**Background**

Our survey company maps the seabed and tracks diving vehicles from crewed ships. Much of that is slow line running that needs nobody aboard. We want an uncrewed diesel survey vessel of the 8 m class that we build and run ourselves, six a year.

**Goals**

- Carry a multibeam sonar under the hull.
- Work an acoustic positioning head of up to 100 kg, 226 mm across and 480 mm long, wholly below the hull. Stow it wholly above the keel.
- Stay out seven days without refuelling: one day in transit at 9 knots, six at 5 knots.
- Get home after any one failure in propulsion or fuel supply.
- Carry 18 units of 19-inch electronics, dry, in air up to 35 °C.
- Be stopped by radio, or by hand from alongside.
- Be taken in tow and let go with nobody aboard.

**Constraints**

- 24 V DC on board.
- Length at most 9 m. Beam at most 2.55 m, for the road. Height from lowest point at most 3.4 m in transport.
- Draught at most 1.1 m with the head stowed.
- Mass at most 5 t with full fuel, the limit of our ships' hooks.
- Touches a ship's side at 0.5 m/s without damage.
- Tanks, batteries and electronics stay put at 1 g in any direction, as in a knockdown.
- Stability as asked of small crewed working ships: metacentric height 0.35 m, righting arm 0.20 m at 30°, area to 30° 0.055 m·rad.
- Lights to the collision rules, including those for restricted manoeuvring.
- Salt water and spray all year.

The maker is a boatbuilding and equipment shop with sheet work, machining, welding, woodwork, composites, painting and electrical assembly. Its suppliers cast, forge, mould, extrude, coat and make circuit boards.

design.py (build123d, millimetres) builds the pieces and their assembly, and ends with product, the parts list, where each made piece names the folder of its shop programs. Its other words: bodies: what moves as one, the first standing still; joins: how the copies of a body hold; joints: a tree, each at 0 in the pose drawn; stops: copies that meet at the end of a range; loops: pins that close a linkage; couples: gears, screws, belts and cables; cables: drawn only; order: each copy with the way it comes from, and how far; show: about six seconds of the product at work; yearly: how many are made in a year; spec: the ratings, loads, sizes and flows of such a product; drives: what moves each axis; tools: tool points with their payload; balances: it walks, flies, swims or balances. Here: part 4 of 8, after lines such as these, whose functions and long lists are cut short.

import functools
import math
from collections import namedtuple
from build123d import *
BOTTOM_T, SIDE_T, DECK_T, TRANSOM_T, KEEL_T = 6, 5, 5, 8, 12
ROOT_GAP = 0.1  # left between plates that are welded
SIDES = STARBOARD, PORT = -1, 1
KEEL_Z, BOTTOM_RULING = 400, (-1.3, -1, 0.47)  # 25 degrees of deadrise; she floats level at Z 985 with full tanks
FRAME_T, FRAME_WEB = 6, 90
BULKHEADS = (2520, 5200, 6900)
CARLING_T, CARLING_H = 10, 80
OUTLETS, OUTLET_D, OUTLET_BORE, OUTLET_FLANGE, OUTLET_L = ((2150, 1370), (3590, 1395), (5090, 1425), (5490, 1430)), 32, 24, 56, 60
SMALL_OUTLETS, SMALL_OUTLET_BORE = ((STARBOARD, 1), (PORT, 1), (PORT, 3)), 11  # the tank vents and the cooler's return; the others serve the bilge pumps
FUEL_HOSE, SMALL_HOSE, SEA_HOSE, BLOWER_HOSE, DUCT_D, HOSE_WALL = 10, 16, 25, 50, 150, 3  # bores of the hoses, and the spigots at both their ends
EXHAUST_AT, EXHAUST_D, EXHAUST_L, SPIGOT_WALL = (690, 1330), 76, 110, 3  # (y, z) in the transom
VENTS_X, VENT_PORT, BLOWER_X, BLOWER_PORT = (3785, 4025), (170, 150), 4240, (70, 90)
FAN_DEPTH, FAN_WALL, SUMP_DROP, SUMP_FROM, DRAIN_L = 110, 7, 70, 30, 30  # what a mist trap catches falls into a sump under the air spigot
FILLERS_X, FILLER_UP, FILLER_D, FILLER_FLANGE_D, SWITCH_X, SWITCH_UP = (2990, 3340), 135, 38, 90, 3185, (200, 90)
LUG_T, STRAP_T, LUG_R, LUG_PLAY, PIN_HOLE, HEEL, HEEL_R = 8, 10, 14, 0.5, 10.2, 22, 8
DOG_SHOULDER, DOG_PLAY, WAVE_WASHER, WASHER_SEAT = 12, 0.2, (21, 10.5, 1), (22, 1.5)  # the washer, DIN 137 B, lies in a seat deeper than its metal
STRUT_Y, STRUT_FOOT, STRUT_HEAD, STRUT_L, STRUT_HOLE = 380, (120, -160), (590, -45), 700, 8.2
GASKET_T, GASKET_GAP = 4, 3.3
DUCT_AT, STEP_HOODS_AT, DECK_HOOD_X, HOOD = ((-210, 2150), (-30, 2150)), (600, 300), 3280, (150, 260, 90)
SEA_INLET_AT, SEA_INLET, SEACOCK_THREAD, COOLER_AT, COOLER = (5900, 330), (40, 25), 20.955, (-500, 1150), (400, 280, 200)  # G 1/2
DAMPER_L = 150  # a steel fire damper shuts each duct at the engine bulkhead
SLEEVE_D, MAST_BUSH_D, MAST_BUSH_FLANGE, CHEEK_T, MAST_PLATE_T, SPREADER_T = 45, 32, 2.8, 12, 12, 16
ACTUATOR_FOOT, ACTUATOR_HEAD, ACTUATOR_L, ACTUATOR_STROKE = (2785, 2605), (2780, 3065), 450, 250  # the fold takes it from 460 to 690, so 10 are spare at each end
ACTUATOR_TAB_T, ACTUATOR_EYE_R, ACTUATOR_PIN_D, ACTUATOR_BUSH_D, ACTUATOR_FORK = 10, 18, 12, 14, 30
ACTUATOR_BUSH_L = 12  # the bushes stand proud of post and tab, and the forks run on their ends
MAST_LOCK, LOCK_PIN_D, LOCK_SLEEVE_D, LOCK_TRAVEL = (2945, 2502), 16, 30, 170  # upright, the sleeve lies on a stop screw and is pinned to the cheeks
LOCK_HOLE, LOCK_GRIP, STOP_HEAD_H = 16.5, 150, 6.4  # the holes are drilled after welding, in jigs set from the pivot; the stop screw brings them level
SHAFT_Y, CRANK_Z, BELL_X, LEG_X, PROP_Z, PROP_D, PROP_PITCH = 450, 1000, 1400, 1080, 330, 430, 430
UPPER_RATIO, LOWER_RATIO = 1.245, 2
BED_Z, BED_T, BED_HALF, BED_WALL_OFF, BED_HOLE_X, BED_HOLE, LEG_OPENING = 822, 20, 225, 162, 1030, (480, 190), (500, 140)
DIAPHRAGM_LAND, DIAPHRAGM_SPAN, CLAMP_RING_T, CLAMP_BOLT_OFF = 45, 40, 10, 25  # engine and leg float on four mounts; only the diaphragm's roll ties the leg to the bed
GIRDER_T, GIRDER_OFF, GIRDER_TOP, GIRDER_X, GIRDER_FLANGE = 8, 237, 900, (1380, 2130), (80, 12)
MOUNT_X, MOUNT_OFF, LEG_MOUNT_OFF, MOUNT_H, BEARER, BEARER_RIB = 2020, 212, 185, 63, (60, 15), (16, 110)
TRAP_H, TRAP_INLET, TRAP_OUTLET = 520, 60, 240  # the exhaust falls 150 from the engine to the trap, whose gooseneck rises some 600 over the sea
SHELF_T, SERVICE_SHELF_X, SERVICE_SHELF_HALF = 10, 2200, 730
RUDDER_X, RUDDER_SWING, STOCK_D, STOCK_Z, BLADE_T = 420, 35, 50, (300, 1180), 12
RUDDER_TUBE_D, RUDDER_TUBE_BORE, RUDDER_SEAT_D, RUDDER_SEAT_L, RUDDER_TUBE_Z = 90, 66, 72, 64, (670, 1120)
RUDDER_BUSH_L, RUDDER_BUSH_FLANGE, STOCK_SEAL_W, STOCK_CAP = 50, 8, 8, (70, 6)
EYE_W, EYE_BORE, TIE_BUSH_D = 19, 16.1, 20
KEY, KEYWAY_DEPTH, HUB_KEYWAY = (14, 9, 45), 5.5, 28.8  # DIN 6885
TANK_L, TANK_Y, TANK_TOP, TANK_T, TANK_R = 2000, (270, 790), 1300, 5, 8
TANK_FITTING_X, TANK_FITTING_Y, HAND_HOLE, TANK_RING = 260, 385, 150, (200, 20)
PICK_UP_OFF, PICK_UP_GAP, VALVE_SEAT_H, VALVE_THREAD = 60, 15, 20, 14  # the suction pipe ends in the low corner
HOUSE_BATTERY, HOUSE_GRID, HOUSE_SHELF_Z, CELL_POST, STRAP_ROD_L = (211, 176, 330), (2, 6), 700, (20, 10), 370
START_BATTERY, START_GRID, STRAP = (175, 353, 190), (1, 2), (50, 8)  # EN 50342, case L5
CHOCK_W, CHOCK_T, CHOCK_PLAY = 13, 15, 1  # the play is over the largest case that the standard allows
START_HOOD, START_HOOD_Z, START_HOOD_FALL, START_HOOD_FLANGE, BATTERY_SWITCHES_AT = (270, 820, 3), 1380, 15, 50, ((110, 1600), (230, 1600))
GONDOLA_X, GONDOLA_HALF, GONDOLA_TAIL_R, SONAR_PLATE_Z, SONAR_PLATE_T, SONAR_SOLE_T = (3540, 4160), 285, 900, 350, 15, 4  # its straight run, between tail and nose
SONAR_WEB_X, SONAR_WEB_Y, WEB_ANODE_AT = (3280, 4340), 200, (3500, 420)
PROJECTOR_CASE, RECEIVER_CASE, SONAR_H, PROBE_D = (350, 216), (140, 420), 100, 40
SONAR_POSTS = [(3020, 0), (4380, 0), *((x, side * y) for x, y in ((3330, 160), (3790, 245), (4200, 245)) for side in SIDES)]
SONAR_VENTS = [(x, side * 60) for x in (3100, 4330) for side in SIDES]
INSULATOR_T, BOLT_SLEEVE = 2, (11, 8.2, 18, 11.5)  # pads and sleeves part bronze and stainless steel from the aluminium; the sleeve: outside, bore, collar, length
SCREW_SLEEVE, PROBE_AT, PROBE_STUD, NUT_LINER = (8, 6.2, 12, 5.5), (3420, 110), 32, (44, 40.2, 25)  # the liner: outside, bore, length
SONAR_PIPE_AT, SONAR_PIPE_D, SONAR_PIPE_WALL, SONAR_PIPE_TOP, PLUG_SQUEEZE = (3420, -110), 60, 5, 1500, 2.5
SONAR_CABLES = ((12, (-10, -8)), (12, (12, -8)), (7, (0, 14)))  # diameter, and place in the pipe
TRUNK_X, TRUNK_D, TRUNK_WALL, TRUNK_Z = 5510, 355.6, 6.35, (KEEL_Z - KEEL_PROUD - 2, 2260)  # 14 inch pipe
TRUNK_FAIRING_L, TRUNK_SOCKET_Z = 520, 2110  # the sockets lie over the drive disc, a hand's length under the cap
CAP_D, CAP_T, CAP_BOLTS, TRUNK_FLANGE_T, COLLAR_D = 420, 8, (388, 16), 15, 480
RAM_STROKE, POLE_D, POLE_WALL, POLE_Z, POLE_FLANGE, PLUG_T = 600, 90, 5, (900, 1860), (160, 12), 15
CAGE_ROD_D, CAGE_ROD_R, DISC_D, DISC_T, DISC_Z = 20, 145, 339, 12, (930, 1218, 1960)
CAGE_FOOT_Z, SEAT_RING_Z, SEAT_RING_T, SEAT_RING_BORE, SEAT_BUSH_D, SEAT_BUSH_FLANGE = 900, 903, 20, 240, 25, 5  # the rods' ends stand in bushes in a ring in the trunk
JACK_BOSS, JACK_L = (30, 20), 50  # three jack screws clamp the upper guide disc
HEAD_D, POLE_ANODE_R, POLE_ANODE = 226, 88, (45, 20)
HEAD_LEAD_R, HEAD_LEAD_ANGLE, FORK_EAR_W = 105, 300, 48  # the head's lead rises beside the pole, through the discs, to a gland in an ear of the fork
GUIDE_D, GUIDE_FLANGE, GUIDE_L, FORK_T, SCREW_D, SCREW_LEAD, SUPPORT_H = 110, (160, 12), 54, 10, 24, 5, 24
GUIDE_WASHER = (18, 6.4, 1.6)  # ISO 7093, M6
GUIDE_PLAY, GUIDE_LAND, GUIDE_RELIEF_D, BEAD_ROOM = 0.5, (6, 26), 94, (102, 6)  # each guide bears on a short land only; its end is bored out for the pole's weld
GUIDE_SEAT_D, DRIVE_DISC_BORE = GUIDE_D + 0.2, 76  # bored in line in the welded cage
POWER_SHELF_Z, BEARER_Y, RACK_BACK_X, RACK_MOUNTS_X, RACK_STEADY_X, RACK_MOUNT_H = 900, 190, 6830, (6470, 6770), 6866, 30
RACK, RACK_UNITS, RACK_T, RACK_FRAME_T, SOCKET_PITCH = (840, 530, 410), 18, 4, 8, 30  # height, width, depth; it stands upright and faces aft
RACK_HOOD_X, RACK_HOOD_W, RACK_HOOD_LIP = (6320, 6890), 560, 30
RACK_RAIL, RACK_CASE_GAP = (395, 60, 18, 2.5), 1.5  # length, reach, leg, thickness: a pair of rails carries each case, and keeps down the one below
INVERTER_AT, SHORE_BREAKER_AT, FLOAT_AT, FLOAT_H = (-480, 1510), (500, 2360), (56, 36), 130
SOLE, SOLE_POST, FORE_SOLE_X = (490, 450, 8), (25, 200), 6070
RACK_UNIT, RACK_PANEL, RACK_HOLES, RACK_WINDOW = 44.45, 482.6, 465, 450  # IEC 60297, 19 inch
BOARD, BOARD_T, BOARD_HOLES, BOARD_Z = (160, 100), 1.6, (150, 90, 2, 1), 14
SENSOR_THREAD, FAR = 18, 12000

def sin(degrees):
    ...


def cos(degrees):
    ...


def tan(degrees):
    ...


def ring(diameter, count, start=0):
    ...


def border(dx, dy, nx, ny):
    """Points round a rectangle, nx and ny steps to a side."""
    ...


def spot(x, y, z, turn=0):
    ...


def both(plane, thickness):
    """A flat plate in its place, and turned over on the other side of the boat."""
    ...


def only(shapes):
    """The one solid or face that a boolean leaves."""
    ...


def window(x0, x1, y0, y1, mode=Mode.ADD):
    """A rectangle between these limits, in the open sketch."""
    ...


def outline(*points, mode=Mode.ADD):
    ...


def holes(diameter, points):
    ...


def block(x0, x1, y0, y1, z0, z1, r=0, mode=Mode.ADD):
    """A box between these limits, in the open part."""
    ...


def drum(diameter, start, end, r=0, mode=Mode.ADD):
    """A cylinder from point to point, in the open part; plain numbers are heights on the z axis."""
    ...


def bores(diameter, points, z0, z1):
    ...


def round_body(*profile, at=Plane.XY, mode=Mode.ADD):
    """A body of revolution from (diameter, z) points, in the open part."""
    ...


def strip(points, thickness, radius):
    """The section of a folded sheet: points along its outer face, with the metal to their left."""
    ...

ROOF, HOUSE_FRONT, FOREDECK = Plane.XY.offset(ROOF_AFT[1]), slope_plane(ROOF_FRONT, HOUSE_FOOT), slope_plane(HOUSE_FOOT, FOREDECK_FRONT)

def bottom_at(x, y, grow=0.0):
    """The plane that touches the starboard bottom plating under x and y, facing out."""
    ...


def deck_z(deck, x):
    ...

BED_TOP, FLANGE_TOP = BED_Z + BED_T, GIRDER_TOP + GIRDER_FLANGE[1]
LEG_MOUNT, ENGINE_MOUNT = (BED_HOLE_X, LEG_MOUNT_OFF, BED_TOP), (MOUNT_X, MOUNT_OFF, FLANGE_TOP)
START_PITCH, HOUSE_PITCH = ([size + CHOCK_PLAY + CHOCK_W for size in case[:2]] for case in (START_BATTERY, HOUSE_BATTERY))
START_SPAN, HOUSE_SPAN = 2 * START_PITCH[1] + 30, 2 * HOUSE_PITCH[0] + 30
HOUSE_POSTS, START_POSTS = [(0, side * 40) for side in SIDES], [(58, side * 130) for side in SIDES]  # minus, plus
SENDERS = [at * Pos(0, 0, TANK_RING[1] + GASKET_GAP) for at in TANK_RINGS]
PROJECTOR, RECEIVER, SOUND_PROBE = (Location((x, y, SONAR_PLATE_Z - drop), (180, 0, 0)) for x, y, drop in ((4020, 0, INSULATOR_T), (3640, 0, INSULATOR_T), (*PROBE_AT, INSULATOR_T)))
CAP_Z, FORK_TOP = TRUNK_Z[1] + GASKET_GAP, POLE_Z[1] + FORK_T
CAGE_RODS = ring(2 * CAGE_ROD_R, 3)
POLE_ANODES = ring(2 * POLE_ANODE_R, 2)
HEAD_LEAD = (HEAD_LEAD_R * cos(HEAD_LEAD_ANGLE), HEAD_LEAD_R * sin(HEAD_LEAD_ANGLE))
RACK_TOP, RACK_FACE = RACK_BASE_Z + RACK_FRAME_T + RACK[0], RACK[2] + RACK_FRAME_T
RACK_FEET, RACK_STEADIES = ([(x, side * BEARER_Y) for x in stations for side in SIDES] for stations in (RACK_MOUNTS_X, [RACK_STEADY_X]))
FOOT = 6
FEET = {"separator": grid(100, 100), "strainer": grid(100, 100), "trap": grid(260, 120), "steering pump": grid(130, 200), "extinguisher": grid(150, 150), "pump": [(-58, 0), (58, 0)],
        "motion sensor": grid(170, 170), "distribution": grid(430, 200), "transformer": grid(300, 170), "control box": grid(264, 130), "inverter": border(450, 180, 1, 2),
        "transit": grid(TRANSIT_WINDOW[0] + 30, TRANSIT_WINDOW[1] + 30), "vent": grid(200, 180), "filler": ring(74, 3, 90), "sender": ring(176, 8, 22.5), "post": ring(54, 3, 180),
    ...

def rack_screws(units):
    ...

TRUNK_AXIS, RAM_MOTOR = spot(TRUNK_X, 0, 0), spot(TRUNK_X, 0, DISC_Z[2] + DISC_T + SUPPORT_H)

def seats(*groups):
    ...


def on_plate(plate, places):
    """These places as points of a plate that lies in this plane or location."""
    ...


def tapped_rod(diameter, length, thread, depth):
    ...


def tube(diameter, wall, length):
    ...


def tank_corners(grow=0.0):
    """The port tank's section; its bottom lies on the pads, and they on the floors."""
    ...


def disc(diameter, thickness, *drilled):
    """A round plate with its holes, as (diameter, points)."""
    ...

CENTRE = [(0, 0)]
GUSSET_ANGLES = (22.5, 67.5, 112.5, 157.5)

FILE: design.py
def trunk_gusset(angle):
    root, toe, top = TRUNK_D / 2, COLLAR_D / 2 - 8, TRUNK_Z[1] - TRUNK_FLANGE_T
    foot = lambda r: max(deck_z(FOREDECK.offset(LUG_T), TRUNK_X + r * cos(angle) + side * FRAME_T / 2 * sin(angle)) for side in SIDES)
    with BuildPart() as gusset:
        with BuildSketch():
            outline((root, foot(root)), (toe, foot(toe)), (toe, foot(toe) + 6), (CAP_D / 2, top), (root, top))
        extrude(amount=FRAME_T)
    return gusset.part


def make_trunk_gusset_1():
    return trunk_gusset(GUSSET_ANGLES[0])


def make_trunk_gusset_2():
    return trunk_gusset(GUSSET_ANGLES[1])


def make_trunk_gusset_3():
    return trunk_gusset(GUSSET_ANGLES[2])


def make_trunk_gusset_4():
    return trunk_gusset(GUSSET_ANGLES[3])


def trunk_fairing_line(grow=0.0):
    """In plan, from the trunk's axis: where the fore starboard fairing leaves the trunk, and where it meets the keel."""
    angle = math.degrees(math.asin(TRUNK_D / 2 / math.hypot(TRUNK_FAIRING_L, KEEL_T / 2)) - math.atan2(KEEL_T / 2, TRUNK_FAIRING_L))
    outward = Vector(sin(angle), -cos(angle))
    return outward * (TRUNK_D / 2 + grow), Vector(TRUNK_FAIRING_L, -KEEL_T / 2) + outward * grow


def trunk_fairings():
    root, tip = trunk_fairing_line()
    return [spot(TRUNK_X, 0, 0, turn) * at for turn in (180, 0) for at in both(Plane(root, x_dir=tip - root, z_dir=root), BOTTOM_T)]


def make_trunk_fairing():
    root, tip = trunk_fairing_line()
    high, low = (bottom_at(TRUNK_X, p.Y, BOTTOM_T + ROOT_GAP).origin.Z for p in (root, tip))
    with BuildPart() as plate:
        with BuildSketch():
            outline((0, TRUNK_Z[0]), ((tip - root).length, TRUNK_Z[0]), ((tip - root).length, low), (0, high))
        extrude(amount=BOTTOM_T)
    return plate.part


def make_trunk_shoe():
    """With the four fairings it makes the trunk's foot a pointed skeg."""
    root, tip = trunk_fairing_line(BOTTOM_T + 4)
    half = [(-tip.X, tip.Y), (-root.X, root.Y), (root.X, root.Y), (tip.X, tip.Y)]
    with BuildPart() as shoe:
        with BuildSketch():
            outline(*half, *((-x, -y) for x, y in half))
            Circle(root.length - 0.5)
            holes(TRUNK_D - 2 * TRUNK_WALL, CENTRE)
        extrude(amount=BOTTOM_T)
    return shoe.part

def make_seat_ring():
    return disc(TRUNK_D - 2 * (TRUNK_WALL + ROOT_GAP), SEAT_RING_T, (SEAT_RING_BORE, CENTRE), (SEAT_BUSH_D, CAGE_RODS))


def make_seat_bush():
    """The funnel in its flange leads a cage rod in; its play takes up what welding moves in cage and ring."""
    outer, bore, top = SEAT_BUSH_D + 0.08, CAGE_ROD_D + 0.6, SEAT_BUSH_FLANGE + SEAT_RING_T
    with BuildPart() as body:
        round_body((bore + 7, 0), (34, 0), (34, SEAT_BUSH_FLANGE), (outer, SEAT_BUSH_FLANGE), (outer, top - 1), (outer - 2, top), (bore, top), (bore, SEAT_BUSH_FLANGE))
    return body.part


def make_jack_boss():
    return disc(*JACK_BOSS, (12, CENTRE))


def make_cage_rod():
    return tapped_rod(CAGE_ROD_D, CAP_Z - CAGE_FOOT_Z, 10, 22)


CAGE_HOLES = (CAGE_ROD_D + ROOT_GAP, CAGE_RODS), (60, ring(2 * 125, 3, 60))  # the rods, and ways for water and cables


def make_guide_disc(bore=GUIDE_SEAT_D):
    return disc(DISC_D, DISC_T, (bore, CENTRE), (6, FEET["guide"]), *CAGE_HOLES)


def make_drive_disc(bore=DRIVE_DISC_BORE):
    return disc(DISC_D, DISC_T, (bore, CENTRE), (6, FEET["ram motor"]), *CAGE_HOLES)


def make_pole_guide():
    (flange, seat), (low, high), (room, depth), bore = GUIDE_FLANGE, GUIDE_LAND, BEAD_ROOM, POLE_D + GUIDE_PLAY
    with BuildPart() as guide:
        round_body((0, 0), (flange, 0), (flange, seat), (GUIDE_D, seat), (GUIDE_D, GUIDE_L - 0.5), (GUIDE_D - 1, GUIDE_L), (0, GUIDE_L))
        round_body((0, 0), (GUIDE_RELIEF_D, 0), (bore, low), (bore, high), (GUIDE_RELIEF_D, high + low), (GUIDE_RELIEF_D, GUIDE_L - 2 * depth), (room, GUIDE_L - depth), (room, GUIDE_L), (0, GUIDE_L),
                   mode=Mode.SUBTRACT)
        bores(6.6, FEET["guide"], 0, seat)
    return guide.part


def make_nut_liner():
    """It parts the bronze lead nut from fork and plug."""
    with BuildPart() as liner:
        outer, bore, length = NUT_LINER
        round_body((bore, 0), (72, 0), (72, INSULATOR_T), (outer, INSULATOR_T), (outer, INSULATOR_T + length - 0.5), (outer - 1, INSULATOR_T + length), (bore, INSULATOR_T + length))
        bores(6.6, FEET["nut"], 0, INSULATOR_T)
    return liner.part


def make_pole():
    return tube(POLE_D, POLE_WALL, POLE_Z[1] - POLE_Z[0])


def make_pole_flange():
    with BuildPart() as flange:
        with BuildSketch():
            Circle(POLE_FLANGE[0] / 2)
            SlotCenterToCenter(2 * POLE_ANODE_R, POLE_ANODE[0])
            holes(POLE_D - 4 * POLE_WALL, CENTRE)
            holes(BOLT_SLEEVE[0] + 0.5, FEET["head"])
            holes(8, POLE_ANODES)
        extrude(amount=POLE_FLANGE[1])
    return flange.part


def make_head_pad():
    return disc(170, INSULATOR_T, (POLE_D - 4 * POLE_WALL, CENTRE), (8.5, FEET["head"]))


def make_pole_plug():
    return disc(POLE_D - 2 * POLE_WALL - ROOT_GAP, PLUG_T, (NUT_LINER[0] + 0.5, CENTRE), (6, FEET["nut"]))


def make_pole_fork():
    with BuildPart() as fork:
        with BuildSketch():
            Circle(GUIDE_D / 2)
            window(0, CAGE_ROD_R + 15, -25, 25)
            with Locations((CAGE_ROD_R + 20, 0)):
                SlotCenterToCenter(44, CAGE_ROD_D + 0.2, mode=Mode.SUBTRACT)  # runs on a cage rod, and keeps the pole from turning
            with Locations(Vector(HEAD_LEAD) / 2):
                SlotCenterToCenter(HEAD_LEAD_R, FORK_EAR_W, rotation=HEAD_LEAD_ANGLE)
            holes(25, [HEAD_LEAD])  # tapped M25 x 1.5
            holes(NUT_LINER[0] + 0.5, CENTRE)
            holes(6.6, FEET["nut"])
        extrude(amount=FORK_T)
    return fork.part


# ================================================================ sonar mount, racks and straps
FAIRING_H = INSULATOR_T + SONAR_H - SONAR_SOLE_T  # the sole lies flush with the transducers' faces


def gondola_plan(grow):
    """A round nose, straight sides and a pointed tail."""
    (tail, nose), half, radius = GONDOLA_X, GONDOLA_HALF + grow, GONDOLA_TAIL_R + grow
    tip = (tail - math.sqrt(radius ** 2 - (radius - half) ** 2), 0)
    with BuildSketch(mode=Mode.PRIVATE) as plan:
        with BuildLine():
            RadiusArc(tip, (tail, -half), -radius)
            Line((tail, -half), (nose, -half))
            ThreePointArc((nose, -half), (nose + half, 0), (nose, half))
            Line((nose, half), (tail, half))
            RadiusArc((tail, half), tip, -radius)
        make_face()
    return plan.sketch


def make_sonar_plate():
    plan = gondola_plan(5)
    with BuildPart() as plate:
        with BuildSketch():
            add(plan)
            holes(SONAR_PIPE_D + ROOT_GAP, [SONAR_PIPE_AT])
            holes(20, SONAR_VENTS)  # let the air out
            holes(8, on_plate(Plane.XY, seats("projector", "receiver")))
            holes(BOLT_SLEEVE[0] + 0.5, [PROBE_AT])
        extrude(amount=SONAR_PLATE_T)
    return plate.part


def make_sonar_web():
    foot, top = SONAR_PLATE_Z + SONAR_PLATE_T, bottom_at(GONDOLA_X[1], SONAR_WEB_Y - GIRDER_T / 2, BOTTOM_T + 0.1).origin.Z
    with BuildPart() as web:
        with BuildSketch():
            outline((SONAR_WEB_X[0], foot), (SONAR_WEB_X[1], foot), (SONAR_WEB_X[1] + 150, top), (SONAR_WEB_X[0] - 60, top))
        extrude(amount=GIRDER_T)
    return web.part


def make_sonar_fairing():
    """The starboard half; turned over, it is the port one."""
    outer, inner = gondola_plan(0), gondola_plan(-BOTTOM_T)
    centre, tip = Vector(GONDOLA_X[0], GONDOLA_TAIL_R - GONDOLA_HALF), Vector(inner.bounding_box().min.X, 0)
    with BuildPart() as fairing:
        with BuildSketch():
            add(outer)
            add(inner, mode=Mode.SUBTRACT)
            outline(tip, 2 * tip - centre, (FAR, -centre.Y), (FAR, 0), mode=Mode.INTERSECT)
        extrude(amount=FAIRING_H)
    return fairing.part


def make_sonar_sole():
    plan = gondola_plan(0)
    with BuildPart() as sole:
        with BuildSketch():
            add(plan)
            for at, case in ((PROJECTOR, PROJECTOR_CASE), (RECEIVER, RECEIVER_CASE)):
                with Locations(*on_plate(Plane.XY, [at])):
                    RectangleRounded(case[0] + 6, case[1] + 6, 6, mode=Mode.SUBTRACT)
            holes(PROBE_D + 6, on_plate(Plane.XY, [SOUND_PROBE]))
            holes(7, SONAR_POSTS)
        extrude(amount=SONAR_SOLE_T)
    return sole.part


def make_sonar_post():
    return tapped_rod(SOLE_POST[0], FAIRING_H, 6, 18)


def make_projector_pad():
    return foot("projector", 8.5, 18, INSULATOR_T)


def make_receiver_pad():
    return foot("receiver", 8.5, 18, INSULATOR_T)


def make_probe_pad():
    return disc(PROBE_D, INSULATOR_T, (8.5, CENTRE))


def make_strainer_pad():
    return foot("strainer", thickness=INSULATOR_T)


def make_filler_gasket():
    return disc(FILLER_FLANGE_D, GASKET_T, (FILLER_D + 0.5, CENTRE), (6.6, FEET["filler"]))


def make_sonar_pipe():
    return tube(SONAR_PIPE_D, SONAR_PIPE_WALL, SONAR_PIPE_TOP - SONAR_PLATE_Z)


def battery_chock(pitch, counts):
    """A grid on the shelf that keeps the batteries from sliding."""
    with BuildPart() as chock:
        with BuildSketch():
            RectangleRounded(*(count * step + CHOCK_W for count, step in zip(counts, pitch)), 10)
            with GridLocations(*pitch, *counts):
                Rectangle(*(step - CHOCK_W for step in pitch), mode=Mode.SUBTRACT)
        extrude(amount=CHOCK_T)
    return chock.part


def make_start_chock():
    return battery_chock(START_PITCH, START_GRID)


def make_house_chock():
    return battery_chock(HOUSE_PITCH, HOUSE_GRID)


def battery_strap(span):
    with BuildPart() as strap:
        with BuildSketch():
            RectangleRounded(STRAP[0], span + 28, 8)
            holes(11, [(0, side * span / 2) for side in SIDES])
        extrude(amount=STRAP[1])
    return strap.part


def make_start_strap():
    return battery_strap(START_SPAN)


def make_house_strap():
    return battery_strap(HOUSE_SPAN)


def make_battery_hood():
    """It sheds what drips from the air ducts and fuel hoses behind the start batteries."""
    reach, width, thickness = START_HOOD
    with BuildPart() as hood:
        with BuildSketch(Plane.YZ):
            add(strip([(-reach * tan(START_HOOD_FALL), reach), (0, 0), (START_HOOD_FLANGE, 0)], thickness, 4))
        extrude(amount=width / 2, both=True)
        bores(6.6, FEET["battery hood"], 0, thickness)
    return hood.part


def make_rack_cradle():
    """The rack's back and sides."""
    height, width, depth = RACK
    with BuildPart() as cradle:
        with BuildSketch(Plane.YZ):
            add(strip([(-width / 2, depth), (-width / 2, 0), (width / 2, 0), (width / 2, depth)], RACK_T, RACK_T))
        extrude(amount=height / 2, both=True)
        with BuildSketch():
            with GridLocations(3 * RACK_UNIT, RACK_WINDOW / 2, RACK_UNITS // 3, 2):
                RectangleRounded(90, 180, 20)  # the units blow out here
        extrude(amount=RACK_T, mode=Mode.SUBTRACT)
    return cradle.part


def make_rack_rail():
    length, reach, leg, thickness = RACK_RAIL
    with BuildPart() as rail:
        with BuildSketch(Plane.YZ):
            add(strip([(0, leg), (0, 0), (reach, 0)], thickness, thickness))
        extrude(amount=length / 2, both=True)
    return rail.part


def make_rack_base():
    with BuildPart() as base:
        with BuildSketch():
            window(RACK_BACK_X - RACK_FACE - 5, RACK_BACK_X + 5, -RACK[1] / 2 - 5, RACK[1] / 2 + 5)
            with Locations((sum(RACK_MOUNTS_X) / 2, 0)):
                RectangleRounded(240, 280, 40, mode=Mode.SUBTRACT)
            holes(9, RACK_FEET)
        extrude(amount=RACK_FRAME_T)
    return base.part


def make_rack_hood():
    """It reaches over the plugs, and its lip turns what drips from the hatch off to the sides."""
    with BuildPart() as hood:
        with BuildSketch(Plane.XZ):
            add(strip([(RACK_HOOD_X[0], RACK_HOOD_LIP), (RACK_HOOD_X[0], 0), (RACK_HOOD_X[1], 0)], RACK_T, RACK_T))
        extrude(amount=RACK_HOOD_W / 2, both=True)
        bores(9, RACK_STEADIES, 0, RACK_T)
    return hood.part


def make_rack_bracket():
    with BuildPart() as bracket:
        with BuildSketch():
            window(RACK_STEADY_X - 24, BULKHEADS[2] - ROOT_GAP, -BEARER_Y - 35, BEARER_Y + 35)
            holes(8, RACK_STEADIES)
        extrude(amount=SHELF_T)
    return bracket.part


def make_rack_frame():
    with BuildPart() as rim:
        with BuildSketch():
            Rectangle(RACK[0], RACK[1])
            Rectangle(RACK_UNITS * RACK_UNIT, RACK_WINDOW, mode=Mode.SUBTRACT)
            holes(6, [(x + (k - (RACK_UNITS - 1) / 2) * RACK_UNIT, y) for k in range(RACK_UNITS) for x, y in rack_screws(1)])
        extrude(amount=RACK_FRAME_T)
    return rim.part


def make_stop_board():
    with BuildPart() as board:
        with BuildSketch():
            Rectangle(*BOARD)
            holes(3.2, border(*BOARD_HOLES))
        extrude(amount=BOARD_T)
    return board.part


# ================================================================ standard parts
HEXAGONS = {6: (10, 4, 5.2, 7), 8: (13, 5.3, 6.8, 9.2), 10: (16, 6.4, 8.4, 11.4), 12: (18, 7.5, 10.8, 14.4), 16: (24, 10, 14.8, 19.6)}  # across flats, bolt's head, nut, nut with its insert
SOCKET_HEADS = {3: (5.5, 3, 2.5), 5: (8.5, 5, 4), 6: (10, 6, 5)}  # diameter, height, key
SHOULDER_SCREWS = {10: (8, 13, 16, 7, 5), 12: (10, 16, 18, 9, 6), 16: (12, 18, 24, 11, 8)}  # thread, its length, head, its height, key


def hexagon(flats, z0, z1, mode=Mode.ADD):
    """A hexagonal prism on the z axis, in the open part."""
    add(Solid.extrude(Face(Wire.make_polygon([(x, y, z0) for x, y in ring(flats / cos(30), 6)])), (0, 0, z1 - z0)), mode=mode)


def make_bolt(d, length):
    with BuildPart() as bolt:
        hexagon(HEXAGONS[d][0], 0, HEXAGONS[d][1])
        drum(d, -length, 0)
    return bolt.part


def make_rod(d, length):
    with BuildPart() as rod:
        drum(d, -length, 0)
        chamfer(rod.edges(), 0.6)
    return rod.part


def make_screw(d, length):
    head, height, key = SOCKET_HEADS[d]
    with BuildPart() as screw:
        round_body((0, -length), (d, -length), (d, 0), (head, 0), (head, height), (0, height))
        hexagon(key, height / 2, height, Mode.SUBTRACT)
    return screw.part


def make_lock_nut(d):
    flats, _, metal, height = HEXAGONS[d]
    with BuildPart() as nut:
        hexagon(flats, 0, metal)
        round_body((0, metal), (flats - 1, metal), (0.8 * flats, height), (0, height))
        drum(d, 0, height, mode=Mode.SUBTRACT)
    return nut.part


def make_set_screw():
    with BuildPart() as screw:
        round_body((0, -12), (8.8, -12), (10, -11.4), (10, 0), (0, 0))
        hexagon(5, -4.5, 0, Mode.SUBTRACT)
    return screw.part


def make_shoulder_screw(d, length):
    """Its origin is the end of the shoulder."""
    thread, reach, head, height, key = SHOULDER_SCREWS[d]
    with BuildPart() as screw:
        round_body((0, -reach), (thread, -reach), (thread, 0), (d - 0.03, 0), (d - 0.03, length), (head, length), (head, length + height), (0, length + height))
        hexagon(key, length + height / 2, length + height, Mode.SUBTRACT)
    return screw.part


def make_wave_washer():
    """As it sits, pressed from its free height of 2.1; its waves are drawn as steps."""
    (outside, bore, metal), height = WAVE_WASHER, WASHER_SEAT[1]
    with BuildPart() as washer:
        add(disc(outside, height, (bore, CENTRE)))
        block(-4, 4, -outside, outside, metal, height, mode=Mode.SUBTRACT)
        block(-outside, outside, -3, 3, 0, height - metal, mode=Mode.SUBTRACT)
    return washer.part


def insulating_sleeve(outside, bore, collar, length):
    with BuildPart() as sleeve:
        round_body((bore, 0), (collar, 0), (collar, -INSULATOR_T), (outside, -INSULATOR_T), (outside, -INSULATOR_T - length), (bore, -INSULATOR_T - length))
    return sleeve.part


def make_bolt_sleeve():
    return insulating_sleeve(*BOLT_SLEEVE)


def make_screw_sleeve():
    return insulating_sleeve(*SCREW_SLEEVE)


def make_actuator_bush():
    return disc(ACTUATOR_BUSH_D + 0.04, ACTUATOR_BUSH_L, (ACTUATOR_PIN_D + 0.03, CENTRE))


def make_lock_pin():
    """Its two locking balls, just behind the far cheek, are left out."""
    shank, tip = LOCK_PIN_D - 0.06, -LOCK_GRIP - 14
    with BuildPart() as pin:
        round_body((0, tip), (shank - 3, tip), (shank, tip + 3), (shank, 0), (26, 0), (26, 5), (20, 9), (20, 24), (40, 30), (40, 36), (12, 36), (12, 42), (0, 42))
    return pin.part


def make_guide_washer():
    return disc(GUIDE_WASHER[0], GUIDE_WASHER[2], (GUIDE_WASHER[1], CENTRE))


def make_tiller_key():
    with BuildPart() as key:
        with BuildSketch(Plane.YZ):
            SlotOverall(KEY[2], KEY[0], rotation=90)
        extrude(amount=KEY[1])
    return key.part


def make_stock_seal():
    with BuildPart() as seal:
        round_body((STOCK_D + 2, 0), (RUDDER_SEAT_D, 0), (RUDDER_SEAT_D, STOCK_SEAL_W), (RUDDER_SEAT_D - 6, STOCK_SEAL_W), (RUDDER_SEAT_D - 6, 2),
                   (STOCK_D + 5, 2), (STOCK_D + 5, STOCK_SEAL_W - 0.5), (STOCK_D + 3, STOCK_SEAL_W - 0.5), (STOCK_D, 6))
    return seal.part


def make_cable_gland():
    with BuildPart() as gland:
        hexagon(29, 0, 6.5)
        round_body((0, -6), (25, -6), (25, 20), (28, 20), (22, 27), (0, 27))
        hexagon(29, 7.5, 20)
        drum(17, -6, 27, mode=Mode.SUBTRACT)
    return gland.part


def make_trunk_socket():
    """It ends flush with the trunk's bore, so that the cage passes; the ram's lead plugs into it from inside."""
    with BuildPart() as body:
        hexagon(32, 0, 8)
        round_body((0, -6), (25, -6), (25, 30), (20, 40), (0, 40))
        drum(18, -6, 14, mode=Mode.SUBTRACT)
        block(-1.5, 1.5, 7, 10, -6, 14)  # key
    return body.part


# ================================================================ bought units: engine and drive
def foot(name, hole=6.6, margin=12, thickness=FOOT):
    """The mounting flange of a bought unit."""
    with BuildPart() as flange:
        with BuildSketch():
            RectangleRounded(*(2 * (max(reach) + margin) for reach in zip(*FEET[name])), margin / 2)
            holes(hole, FEET[name])
        extrude(amount=thickness)
    return flange.part


LEG, DROP = LEG_X - BELL_X, PROP_Z - CRANK_Z  # the leg's axis and the propeller's, from the crank at the bell housing
ALONG_CRANK, UP_THE_LEG, AFT_FROM_LEG = Plane.YZ, Plane.XY.shift_origin((LEG, 0, 0)), Plane((0, 0, 0), x_dir=(0, 1, 0), z_dir=(-1, 0, 0))
CRANK_STEPS = ((35, LEG + 50, 15), (300, 15, 60), (55, 60, 735), (150, 735, 770))  # diameter, from, to: shaft, flywheel, journals, pulley
PROP_HUB, LEG_ANODE, LEG_ANODE_BORE = (135, 245), (108, 132), 60  # aft of the leg's axis
ON_BED = Plane((BED_HOLE_X - BELL_X, 0, BED_TOP - CRANK_Z))


def bearer(x, off, z):
    """The cross beam that stands on a pair of mounts, in the open part."""
    x, half, seat = x - BELL_X, BEARER[0] / 2, z + MOUNT_H - CRANK_Z
    block(x - half, x + half, -off - half, off + half, seat, seat + BEARER[1])
    bores(17, [(x, side * off) for side in SIDES], seat, seat + BEARER[1])


def round_bed_hole(grow):
    return BED_HOLE[0] + 2 * grow, BED_HOLE[1] + 2 * grow


def make_engine():
    with BuildPart() as engine:
        drum(340, (0, 0, 0), (90, 0, 0))  # bell housing
        block(85, 700, -140, 140, -110, 250, 12)
        block(150, 660, -105, 105, -195, -80, 25)  # sump
        block(110, 690, -110, 110, 240, 350, 8)  # head
        block(130, 670, -75, 75, 320, 420, 25)  # rocker cover
        drum(50, (600, 0, 410), (600, 0, 440), 4)  # oil filler
        block(690, 730, -120, 120, -90, 260, 15)  # timing cover
        block(170, 560, 100, 250, 220, 380, 30)  # heat exchanger and manifold
        drum(55, (480, 175, 370), (480, 175, 405), 4)
        drum(EXHAUST_D, (135, 175, 300), (190, 175, 300))
        drum(150, (170, -175, 300), (400, -175, 300), 15)  # air filter
        block(390, 570, -170, -100, 265, 335, 20)
        block(420, 570, -215, -130, 60, 200, 10)  # injection pump with its throttle motor
        drum(100, (140, 180, 60), (340, 180, 60), 8)  # starter
        drum(90, (300, -130, 20), (300, -245, 20), 10)  # oil filter
        drum(130, (650, 185, 170), (780, 185, 170), 10)  # 24 V alternator
        drum(110, (650, -180, 160), (775, -180, 160), 10)  # 12 V alternator
        drum(70, (690, -115, -40), (785, -115, -40), 6)  # sea water pump
        bearer(*ENGINE_MOUNT)
        for d, start, end in CRANK_STEPS:
            drum(d + 0.2, (start - 0.2, 0, 0), (end + 0.2, 0, 0), mode=Mode.SUBTRACT)
    return engine.part


def make_drive_leg():
    flange = ON_BED.origin.Z
    with BuildPart() as leg:
        for z, chord, thick in ((flange, 280, 84), (DROP, 200, 60)):
            with BuildSketch(Plane.XY.offset(z)):
                with Locations((LEG, 0)):
                    Ellipse(chord / 2, thick / 2)
        loft()
        round_body((0, -150), (40, -140), (85, -100), (110, -40), (110, 60), (97, LEG_ANODE[0]), (LEG_ANODE_BORE, LEG_ANODE[0]), (LEG_ANODE_BORE, LEG_ANODE[1]), (0, LEG_ANODE[1]),
                   at=Plane(Pos(LEG, 0, DROP) * AFT_FROM_LEG.location))
        with BuildSketch(ON_BED):
            SlotOverall(*round_bed_hole(-DIAPHRAGM_SPAN))  # the collar that holds the diaphragm
        extrude(amount=12, both=True)
        block(LEG - 100, LEG + 110, -45, 45, flange, flange + 60, 10)
        block(LEG - 110, LEG + 130, -85, 85, flange + 30, 120, 30)  # clutch and upper gears
        block(LEG - 60, LEG + 40, -50, 50, 110, 160, 10)  # gear motor
        bearer(*LEG_MOUNT)
        with BuildSketch(Plane.YZ.offset(BED_HOLE_X - BELL_X)):
            top = flange + MOUNT_H + BEARER[1]
            outline((25 - LEG_MOUNT_OFF, top), (LEG_MOUNT_OFF - 25, top), (0, top + BEARER_RIB[1]))  # the bearer's rib
        extrude(amount=BEARER_RIB[0] / 2, both=True)
        round_body((0, LEG + 110), (110, LEG + 110), (110, -95), (320, -10), (320, 0), (0, 0), at=ALONG_CRANK)
        drum(130, (LEG, 0, -45), (LEG, 0, 45), mode=Mode.SUBTRACT)
        drum(CRANK_STEPS[0][0] + 0.2, (LEG, 0, 0), (0, 0, 0), mode=Mode.SUBTRACT)
        drum(28.2, (LEG, 0, DROP), (LEG, 0, 0), mode=Mode.SUBTRACT)
        drum(90, (LEG - 20.2, 0, DROP), (LEG + 25, 0, DROP), mode=Mode.SUBTRACT)
        drum(44, (LEG, 0, DROP), (LEG, 0, DROP + 40.2), mode=Mode.SUBTRACT)
        drum(40.2, (LEG, 0, DROP), (LEG - PROP_HUB[0], 0, DROP), mode=Mode.SUBTRACT)
    return leg.part


def clamped_rim(thickness):
    with BuildPart() as rim:
        with BuildSketch():
            SlotOverall(*round_bed_hole(DIAPHRAGM_LAND))
            SlotOverall(*BED_HOLE, mode=Mode.SUBTRACT)
            holes(9, FEET["leg"])
        extrude(amount=thickness)
    return rim.part


def make_leg_diaphragm():
    """Its two skins, with the leak sensor between them, are drawn as one."""
    with BuildPart() as diaphragm:
        with BuildSketch():
            SlotOverall(*round_bed_hole(-GASKET_T))
            SlotOverall(*round_bed_hole(GASKET_T - DIAPHRAGM_SPAN), mode=Mode.SUBTRACT)
        extrude(amount=22)
        fillet(diaphragm.edges().group_by(Axis.Z)[-1], 14)  # the roll
        with BuildSketch():
            SlotOverall(*BED_HOLE)
            SlotOverall(*round_bed_hole(-DIAPHRAGM_SPAN), mode=Mode.SUBTRACT)
        extrude(amount=GASKET_T)
        add(clamped_rim(GASKET_T))
        with BuildPart(mode=Mode.SUBTRACT) as hollow:
            with BuildSketch():
                SlotOverall(*round_bed_hole(-2 * GASKET_T))
                SlotOverall(*round_bed_hole(2 * GASKET_T - DIAPHRAGM_SPAN), mode=Mode.SUBTRACT)
            extrude(amount=22 - GASKET_T)
            fillet(hollow.edges().group_by(Axis.Z)[-1], 14 - GASKET_T)
    return diaphragm.part


def make_clamp_ring():
    return clamped_rim(CLAMP_RING_T)


def make_leg_anode():
    with BuildPart() as anode:
        round_body((LEG_ANODE_BORE, LEG_ANODE[0]), (97, LEG_ANODE[0]), (90, LEG_ANODE[1]), (LEG_ANODE_BORE, LEG_ANODE[1]), at=AFT_FROM_LEG)
    return anode.part


def bevel(radius, distance, at):
    """The pitch cone of a bevel gear, from its apex, in the open part."""
    round_body((0, 0.7 * distance), (1.4 * radius - 1, 0.7 * distance), (2 * radius - 1, distance), (0, distance), at=at)


def make_crankshaft():
    with BuildPart() as shaft:
        for d, start, end in CRANK_STEPS:
            drum(d, (start, 0, 0), (end, 0, 0))
        bevel(50 / UPPER_RATIO, 50, ALONG_CRANK.offset(LEG))
    return shaft.part


def make_upright_shaft():
    with BuildPart() as shaft:
        drum(28, (LEG, 0, DROP + 40), (LEG, 0, -40))
        bevel(50, 50 / UPPER_RATIO, Plane((LEG, 0, 0), z_dir=(0, 0, -1)))
        bevel(40 / LOWER_RATIO, 40, UP_THE_LEG.offset(DROP))
    return shaft.part


def spline(play, mode):
    seat = Solid.make_cylinder(14 + play, PROP_HUB[1] - PROP_HUB[0], AFT_FROM_LEG.offset(PROP_HUB[0]))
    add(only(seat & Solid.make_box(300, 40, 22 + 2 * play, Plane((-300, -20, -11 - play)))), mode=mode)


def make_propeller_shaft():
    with BuildPart() as shaft:
        bevel(40, 40 / LOWER_RATIO, AFT_FROM_LEG)
        drum(40, (-40 / LOWER_RATIO, 0, 0), (-PROP_HUB[0], 0, 0))
        spline(0, Mode.ADD)
        drum(16, (-PROP_HUB[1], 0, 0), (-PROP_HUB[1] - 25, 0, 0))
    return shaft.part


def make_propeller():
    middle = -sum(PROP_HUB) / 2
    with BuildPart() as blade:
        for share, chord, thick in ((0.16, 60, 16), (0.35, 110, 12), (0.6, 150, 8), (0.8, 140, 6), (0.94, 85, 4), (0.998, 16, 2)):
            radius = share * PROP_D / 2
            with BuildSketch(Plane.XY.offset(radius)):
                with Locations((middle, 0)):
                    Ellipse(chord / 2, thick / 2, rotation=90 + math.degrees(math.atan2(PROP_PITCH, math.tau * radius)))
        loft()
    with BuildPart() as propeller:
        round_body((0, PROP_HUB[0]), (90, PROP_HUB[0]), (76, PROP_HUB[1]), (0, PROP_HUB[1]), at=AFT_FROM_LEG)
        for k in range(3):
            add(blade.part, rotation=(120 * k, 0, 0))
        spline(0.02, Mode.SUBTRACT)
    return propeller.part


def make_propeller_nut():
    with BuildPart() as nut:
        round_body((16, 0), (74, 0), (62, 25), (36, 52), (0, 62), (0, 30), (16, 30))
    return nut.part


def make_engine_mount():
    with BuildPart() as mount:
        add(foot("mount", 11, 16))
        round_body((0, 0), (76, 0), (70, 30), (52, MOUNT_H - 8), (52, MOUNT_H), (16, MOUNT_H), (16, MOUNT_H + 38), (0, MOUNT_H + 38))
    return mount.part


def make_fuel_separator():
    with BuildPart() as unit:
        add(foot("separator"))
        drum(90, 0, 90, 2)  # bowl
        drum(104, 90, 250, 6)
        drum(FUEL_HOSE, (-70, 0, 225), (0, 0, 225))
        drum(FUEL_HOSE, 245, 280)
    return unit.part


def make_sea_strainer():
    with BuildPart() as unit:
        add(foot("strainer", SCREW_SLEEVE[0] + 0.5))
        drum(104, 0, 210, 2)
        drum(116, 210, 235, 5)
        drum(SEA_HOSE, (-80, 0, 180), (0, 0, 180))
        drum(SEA_HOSE, 230, 265)
    return unit.part


def make_water_trap():
    with BuildPart() as unit:
        add(foot("trap"))
        block(-115, 115, -70, 70, 0, TRAP_H, 25)
        drum(EXHAUST_D, (0, 0, TRAP_INLET), (160, 0, TRAP_INLET))
        drum(EXHAUST_D, (0, 0, TRAP_OUTLET), (-160, 0, TRAP_OUTLET))
    return unit.part


def make_extinguisher():
    with BuildPart() as unit:
        add(foot("extinguisher"))
        round_body((0, 0), (150, 0), (150, 300), (120, 350), (40, 375), (40, 420), (16, 420), (16, 445), (0, 445))
    return unit.part


def make_bilge_pump():
    with BuildPart() as pump:
        add(foot("pump"))
        round_body((0, 0), (96, 0), (96, 45), (76, 55), (76, 135), (60, 145), (0, 145))
        drum(OUTLET_D, (0, 20, 20), (0, 70, 70))
    return pump.part


SENDER_TAILS, SENDER_TAIL_H = {"return": (FUEL_HOSE, (-45, 0)), "vent": (SMALL_HOSE, (0, 50))}, 40


def make_tank_sender():
    """It is the lid of the tank's hand hole. The return ends under the lid, so it cannot siphon."""
    (low_y, low_z), pipe = tank_corners(-TANK_T)[1], (0, -PICK_UP_OFF)
    end = low_z + (TANK_FITTING_Y - PICK_UP_OFF - low_y) * BOTTOM_RULING[2] + PICK_UP_GAP - SENDERS[0].position.Z
    with BuildPart() as sender:
        add(disc(TANK_RING[0], FOOT, (6.6, FEET["sender"])))
        drum(44, 0, 30, 3)
        drum(26, (*pipe, 0), (*pipe, VALVE_SEAT_H))
        drum(12, (*pipe, end), (*pipe, 0))  # suction pipe
        bores(VALVE_THREAD, [pipe], VALVE_SEAT_H - 14, VALVE_SEAT_H)
        bores(8, [pipe], end, VALVE_SEAT_H)
        for diameter, point in SENDER_TAILS.values():
            drum(diameter, (*point, 0), (*point, SENDER_TAIL_H))
            bores(diameter - 3, [point], 0, SENDER_TAIL_H)
    return sender.part


def make_fuel_valve():
    with BuildPart() as valve:
        block(-16, 16, -16, 16, 0, 45, 2)
        drum(30, 40, 90, 3)  # coil
        drum(FUEL_HOSE, (-40, 0, 30), (40, 0, 30))  # to the engine, and to the transfer pump
        stud(VALVE_THREAD, 11)
    return valve.part


def fan_drain(port, out=0):
    """The end of the drain tail, at the lowest corner of the case as it hangs."""
    return 0, -port[1] / 2 - SUMP_DROP - FAN_WALL - DRAIN_L - out, FAN_DEPTH - FAN_WALL - 6


def fan(name, port, spigot):
    """Its wheel and the vanes of its mist trap are left out."""
    x, y = (size / 2 for size in port)
    with BuildPart() as case:
        add(foot(name, 5.5))
        block(-x - FAN_WALL, x + FAN_WALL, -y - FAN_WALL, y + FAN_WALL, 0, FAN_DEPTH)
        block(-x - FAN_WALL, x + FAN_WALL, -y - SUMP_DROP - FAN_WALL, 0, SUMP_FROM, FAN_DEPTH)
        drum(spigot, FAN_DEPTH, FAN_DEPTH + 30)
        drum(SMALL_HOSE, fan_drain(port, -DRAIN_L), fan_drain(port))
        block(-x, x, -y, y, 0, FAN_DEPTH - FAN_WALL, mode=Mode.SUBTRACT)
        block(-x, x, -y - SUMP_DROP, 0, SUMP_FROM + FAN_WALL, FAN_DEPTH - FAN_WALL, mode=Mode.SUBTRACT)
        drum(spigot - 2 * SPIGOT_WALL, FAN_DEPTH - FAN_WALL, FAN_DEPTH + 30, mode=Mode.SUBTRACT)
        drum(SMALL_OUTLET_BORE, fan_drain(port, -DRAIN_L - FAN_WALL), fan_drain(port), mode=Mode.SUBTRACT)
    return case.part


def make_fire_damper():
    """Its blade is drawn open, as one with the case."""
    bore = DUCT_D - 2 * SPIGOT_WALL
    with BuildPart() as damper:
        add(foot("damper"))
        drum(DUCT_D, 0, DAMPER_L)
        block(-35, 35, -DUCT_D / 2 - 60, -bore / 2 + 10, 30, DAMPER_L - 10, 4)  # spring drive
        drum(bore, 0, DAMPER_L, mode=Mode.SUBTRACT)
        drum(10, (0, -bore / 2 - 1, DAMPER_L / 2), (0, bore / 2 + 1, DAMPER_L / 2))
        drum(bore - 4, (-1, 0, DAMPER_L / 2), (1, 0, DAMPER_L / 2))
    return damper.part


def make_transfer_pump():
    with BuildPart() as pump:
        add(foot("transfer pump"))
        drum(76, (0, -70, 42), (0, 30, 42), 5)
        block(-35, 35, 25, 75, 0, 80, 4)  # gears and valve
        drum(FUEL_HOSE, (-65, 50, 42), (65, 50, 42))
    return pump.part


def make_float_switch():
    return fitting((20, 0), (20, 8), (10, 10), (10, FLOAT_H - 50), (30, FLOAT_H - 48), (30, FLOAT_H - 4), (12, FLOAT_H), thread=8, length=SHELF_T - 1)


def make_vent_fan():
    return fan("vent", VENT_PORT, DUCT_D)


def make_battery_blower():
    return fan("blower", BLOWER_PORT, BLOWER_HOSE)


def make_air_outlet():
    """A hood with louvres that face aft. Its flap is left out."""
    x, y, height = HOOD[0] / 2, HOOD[1] / 2, HOOD[2]
    with BuildPart() as hood:
        add(foot("hood", 5.5))
        for wall, mode in ((0, Mode.ADD), (3, Mode.SUBTRACT)):
            with BuildSketch(Plane.XZ):
                outline((wall - x, 0), (x - wall, 0), (x - wall, 25 - wall), (wall - x, height - 2 * wall))
            extrude(amount=y - wall, both=True, mode=mode)
        for z in (12, 37, 62):
            block(-x, 3 - x, 8 - y, y - 8, z, z + 22, mode=Mode.SUBTRACT)
    return hood.part


COOLER_TAILS = [(x, up - COOLER[1] / 2) for x, up in ((-150, 40), (-100, 40), (-50, 15))]  # in, out, condensate

def make_air_cooler():
    with BuildPart() as cooler:
        add(cabinet("cooler", *COOLER))
        for y in range(-50, 111, 20):
            block(-170, 170, y - 6, y + 6, COOLER[2] - 12, COOLER[2], mode=Mode.SUBTRACT)  # grille
        for point in COOLER_TAILS:
            drum(SMALL_HOSE, (*point, 100), (*point, COOLER[2] + 30))
    return cooler.part


def make_seacock():
    with BuildPart() as cock:
        add(fitting((34, 0), (34, 55), (60, 60), (60, 125), (SMALL_HOSE, 130), (SMALL_HOSE, 160), thread=SEACOCK_THREAD, length=16))
        drum(14, (0, 0, 30), (28, 0, 30))
        block(24, 30, -8, 55, 22, 38, 2)  # lever
    return cock.part


def make_hatch_switch():
    with BuildPart() as switch:
        drum(SENSOR_THREAD, -35, 20)
        hexagon(24, 0, 4)
    return switch.part


def make_heat_detector():
    return fitting((40, 0), (40, 30), (16, 34), (16, 90), thread=SENSOR_THREAD, length=CARLING_T)


def make_pole_anode():
    return fitting((POLE_ANODE[0], 0), (POLE_ANODE[0] - 6, POLE_ANODE[1]), thread=8, length=10)


def make_anode():
    with BuildPart() as anode:
        block(-130, 130, -15, 15, 0, 4)  # cast-in strap
        with BuildSketch():
            SlotOverall(200, 70)
        extrude(amount=30, taper=15)
    return anode.part


# ================================================================ bought units: steering, ram and struts
def eye(diameter, hole, width, neck):
    """A flat eye at the origin, its pin along z and its neck along x, in the open part."""
    drum(diameter, -width / 2, width / 2)
    block(0, neck, -0.4 * diameter, 0.4 * diameter, -width / 2, width / 2)
    drum(hole, -width, width, mode=Mode.SUBTRACT)


def make_cylinder_barrel():
    with BuildPart() as barrel:
        eye(32, EYE_BORE, EYE_W, 28)
        drum(42, (26, 0, 0), (290, 0, 0), 2)
        for x in (45, 250):
            drum(21, (x, 0, 0), (x, 0, 31))  # oil ports
        drum(32, (40, 0, 0), (260, 0, 0), mode=Mode.SUBTRACT)
        drum(20.1, (250, 0, 0), (290, 0, 0), mode=Mode.SUBTRACT)
    return barrel.part


def make_cylinder_rod():
    with BuildPart() as rod:
        eye(32, EYE_BORE, EYE_W, 36)
        drum(20, (34, 0, 0), (300, 0, 0))
        drum(31.9, (282, 0, 0), (308, 0, 0))
    return rod.part


def make_steering_pump():
    with BuildPart() as pump:
        add(foot("steering pump"))
        drum(95, (0, -90, 52), (0, 30, 52), 6)
        block(-45, 45, 25, 90, 0, 100, 4)  # pump and lock valves
        drum(60, (0, 58, 95), (0, 58, 170), 6)  # reservoir
    return pump.part


def make_strut_tube():
    with BuildPart() as body:
        eye(16, 8.1, 10, 26)
        drum(22, (24, 0, 0), (377, 0, 0), 2)
        drum(10.2, (30, 0, 0), (377, 0, 0), mode=Mode.SUBTRACT)
    return body.part


def make_strut_rod():
    with BuildPart() as rod:
        eye(16, 8.1, 10, 26)
        drum(10, (24, 0, 0), (STRUT_L - 332, 0, 0))
    return rod.part


def actuator_fork(way):
    """A fork about the y axis, with its root up or down, in the open part."""
    half, slot = ACTUATOR_FORK / 2, ACTUATOR_BUSH_L / 2 + 0.1
    drum(28, (0, -half, 0), (0, half, 0))
    block(-14, 14, -half, half, *sorted((0, way * 28)))
    block(-14, 14, -slot, slot, -ACTUATOR_EYE_R - 3, ACTUATOR_EYE_R + 3, mode=Mode.SUBTRACT)
    drum(ACTUATOR_PIN_D + 0.03, (0, -half, 0), (0, half, 0), mode=Mode.SUBTRACT)


def make_actuator():
    with BuildPart() as housing:
        actuator_fork(1)
        with BuildSketch(Plane.XY.offset(26)):
            with Locations((-23, 0)):
                SlotCenterToCenter(46, 52)
        extrude(amount=40)  # gearbox
        drum(42, (-46, 0, 60), (-46, 0, 155), 3)  # motor
        drum(38, 60, ACTUATOR_L - 30)
        drum(25.3, 61, ACTUATOR_L, mode=Mode.SUBTRACT)
    return housing.part


def make_actuator_rod():
    with BuildPart() as rod:
        actuator_fork(-1)
        drum(25, 63 - ACTUATOR_L, -26)
    return rod.part


SCREW_FOOT = FORK_TOP - RAM_STROKE - 55 - RAM_MOTOR.position.Z


def shaft_end(play, mode):
    """The lead screw's end with its driving flat, in the open part."""
    end = Solid.make_cylinder(7 + play, 40 + play)
    add(only(end & Solid.make_box(20, 20, 50, Plane((-14.5 + play, -10, 0)))), mode=mode)


def make_lead_screw():
    with BuildPart() as screw:
        drum(SCREW_D, SCREW_FOOT, -SUPPORT_H)
        drum(15, -SUPPORT_H, 0)
        drum(26, -8, 0)  # lock nut
        shaft_end(0, Mode.ADD)
    return screw.part


def make_screw_support():
    with BuildPart() as support:
        add(disc(116, SUPPORT_H, (15.05, CENTRE), (6.6, FEET["ram motor"])))
        drum(32, SUPPORT_H - 8.05, SUPPORT_H, mode=Mode.SUBTRACT)
    return support.part


def make_lead_nut():
    with BuildPart() as nut:
        add(disc(72, 12, (SCREW_SLEEVE[0] + 0.5, FEET["nut"])))
        drum(40, -40, 0)
        drum(SCREW_D + 0.2, -40, 12, mode=Mode.SUBTRACT)
    return nut.part


def make_ram_motor():
    with BuildPart() as motor:
        add(disc(116, FOOT, (6.6, FEET["ram motor"])))
        drum(82, 0, 80)  # planetary gears
        drum(76, 80, 200, 4)
        drum(50, 195, 225, 3)  # encoder
        drum(30.2, 0, 50, mode=Mode.SUBTRACT)
    return motor.part


def make_ram_rotor():
    with BuildPart() as rotor:
        drum(30, 1, 49.8)
        shaft_end(0.02, Mode.SUBTRACT)
    return rotor.part


def make_acoustic_head():
    with BuildPart() as head:
        round_body((0, 0), (170, 0), (170, -30), (220, -45), (220, -300), (HEAD_D, -310), (HEAD_D, -420), (200, -450), (130, -472), (0, -480))
        bores(8, FEET["head"], -18, 0)
    return head.part


def make_sonar_projector():
    with BuildPart() as unit:
        add(foot("projector", BOLT_SLEEVE[0] + 0.5, 15, 12))
        block(*(side * size / 2 for size in PROJECTOR_CASE for side in SIDES), 0, SONAR_H, 6)
    return unit.part


def make_sonar_receiver():
    with BuildPart() as unit:
        add(foot("receiver", BOLT_SLEEVE[0] + 0.5, 15, 12))
        block(*(side * size / 2 for size in RECEIVER_CASE for side in SIDES), 0, SONAR_H, 6)
    return unit.part


def stud(diameter=12, length=MAST_PLATE_T):
    """The threaded foot of a small fitting, in the open part."""
    drum(diameter, -length, 0)


def make_pipe_seal():
    with BuildPart() as plug:
        drum(SONAR_PIPE_D - 2 * (SONAR_PIPE_WALL - PLUG_SQUEEZE), -40, 0)
        drum(SONAR_PIPE_D, 0, 5)
        for diameter, point in SONAR_CABLES:
            bores(diameter, [point], -40, 5)
    return plug.part


def make_sound_probe():
    with BuildPart() as probe:
        drum(PROBE_D, 0, SONAR_H + 35, 3)  # its tip stands in the flow under the sole
        stud(8, PROBE_STUD)
    return probe.part


# ================================================================ bought units: electrics
POSTS_D, FUSE_STUD = (17.9, 19.5), (48, 0, 44)  # minus and plus posts to EN 50342, without their taper


def make_terminal_fuse():
    with BuildPart() as fuse:
        drum(34, 2, 16)
        block(0, 62, -12, 12, 2, 8)
        block(34, 62, -12, 12, 8, 32, 2)
        drum(8, (FUSE_STUD[0], 0, 30), FUSE_STUD)
        drum(POSTS_D[1], 0, 16, mode=Mode.SUBTRACT)
    return fuse.part


def make_bank_fuse():
    with BuildPart() as fuse:
        block(-12, 62, -12, 12, 0, FOOT)
        block(34, 62, -12, 12, 2, 32, 2)
        drum(8, (FUSE_STUD[0], 0, 30), FUSE_STUD)
        drum(8.5, 0, FOOT, mode=Mode.SUBTRACT)
    return fuse.part


def make_house_battery():
    (length, width, height), top = HOUSE_BATTERY, HOUSE_BATTERY[2] + CELL_POST[1]
    with BuildPart() as cell:
        block(-length / 2, length / 2, -width / 2, width / 2, 0, height, 5)
        for x, y in HOUSE_POSTS:
            drum(CELL_POST[0], (x, y, height), (x, y, top))
        bores(8, HOUSE_POSTS, top - 18, top)
    return cell.part


def make_start_battery():
    length, width, height = START_BATTERY
    with BuildPart() as case:
        block(-length / 2, length / 2, -width / 2, width / 2, 0, height, 5)
        for diameter, (x, y) in zip(POSTS_D, START_POSTS):
            drum(diameter, (x, y, height - 1), (x, y, height + 18))
    return case.part


def cabinet(name, length, width, height, fins=0):
    with BuildPart() as case:
        add(foot(name))
        block(-length / 2, length / 2, -width / 2, width / 2, 0, height, 5)
        for k in range(fins):
            y = (k - (fins - 1) / 2) * width / (fins + 1)
            block(20 - length / 2, length / 2 - 20, y - 4, y + 4, height - 12, height, mode=Mode.SUBTRACT)
    return case.part


def make_distribution_box():
    return cabinet("distribution", 400, 220, 300)


def make_shore_transformer():
    return cabinet("transformer", 270, 190, 240, 7)


def make_inverter():
    return cabinet("inverter", 420, 200, 180, 9)


def make_shore_breaker():
    return cabinet("shore breaker", 90, 140, 90)


SWITCH_STUDS = [(side * 15, -45, 70) for side in SIDES]  # from the battery, to the starter
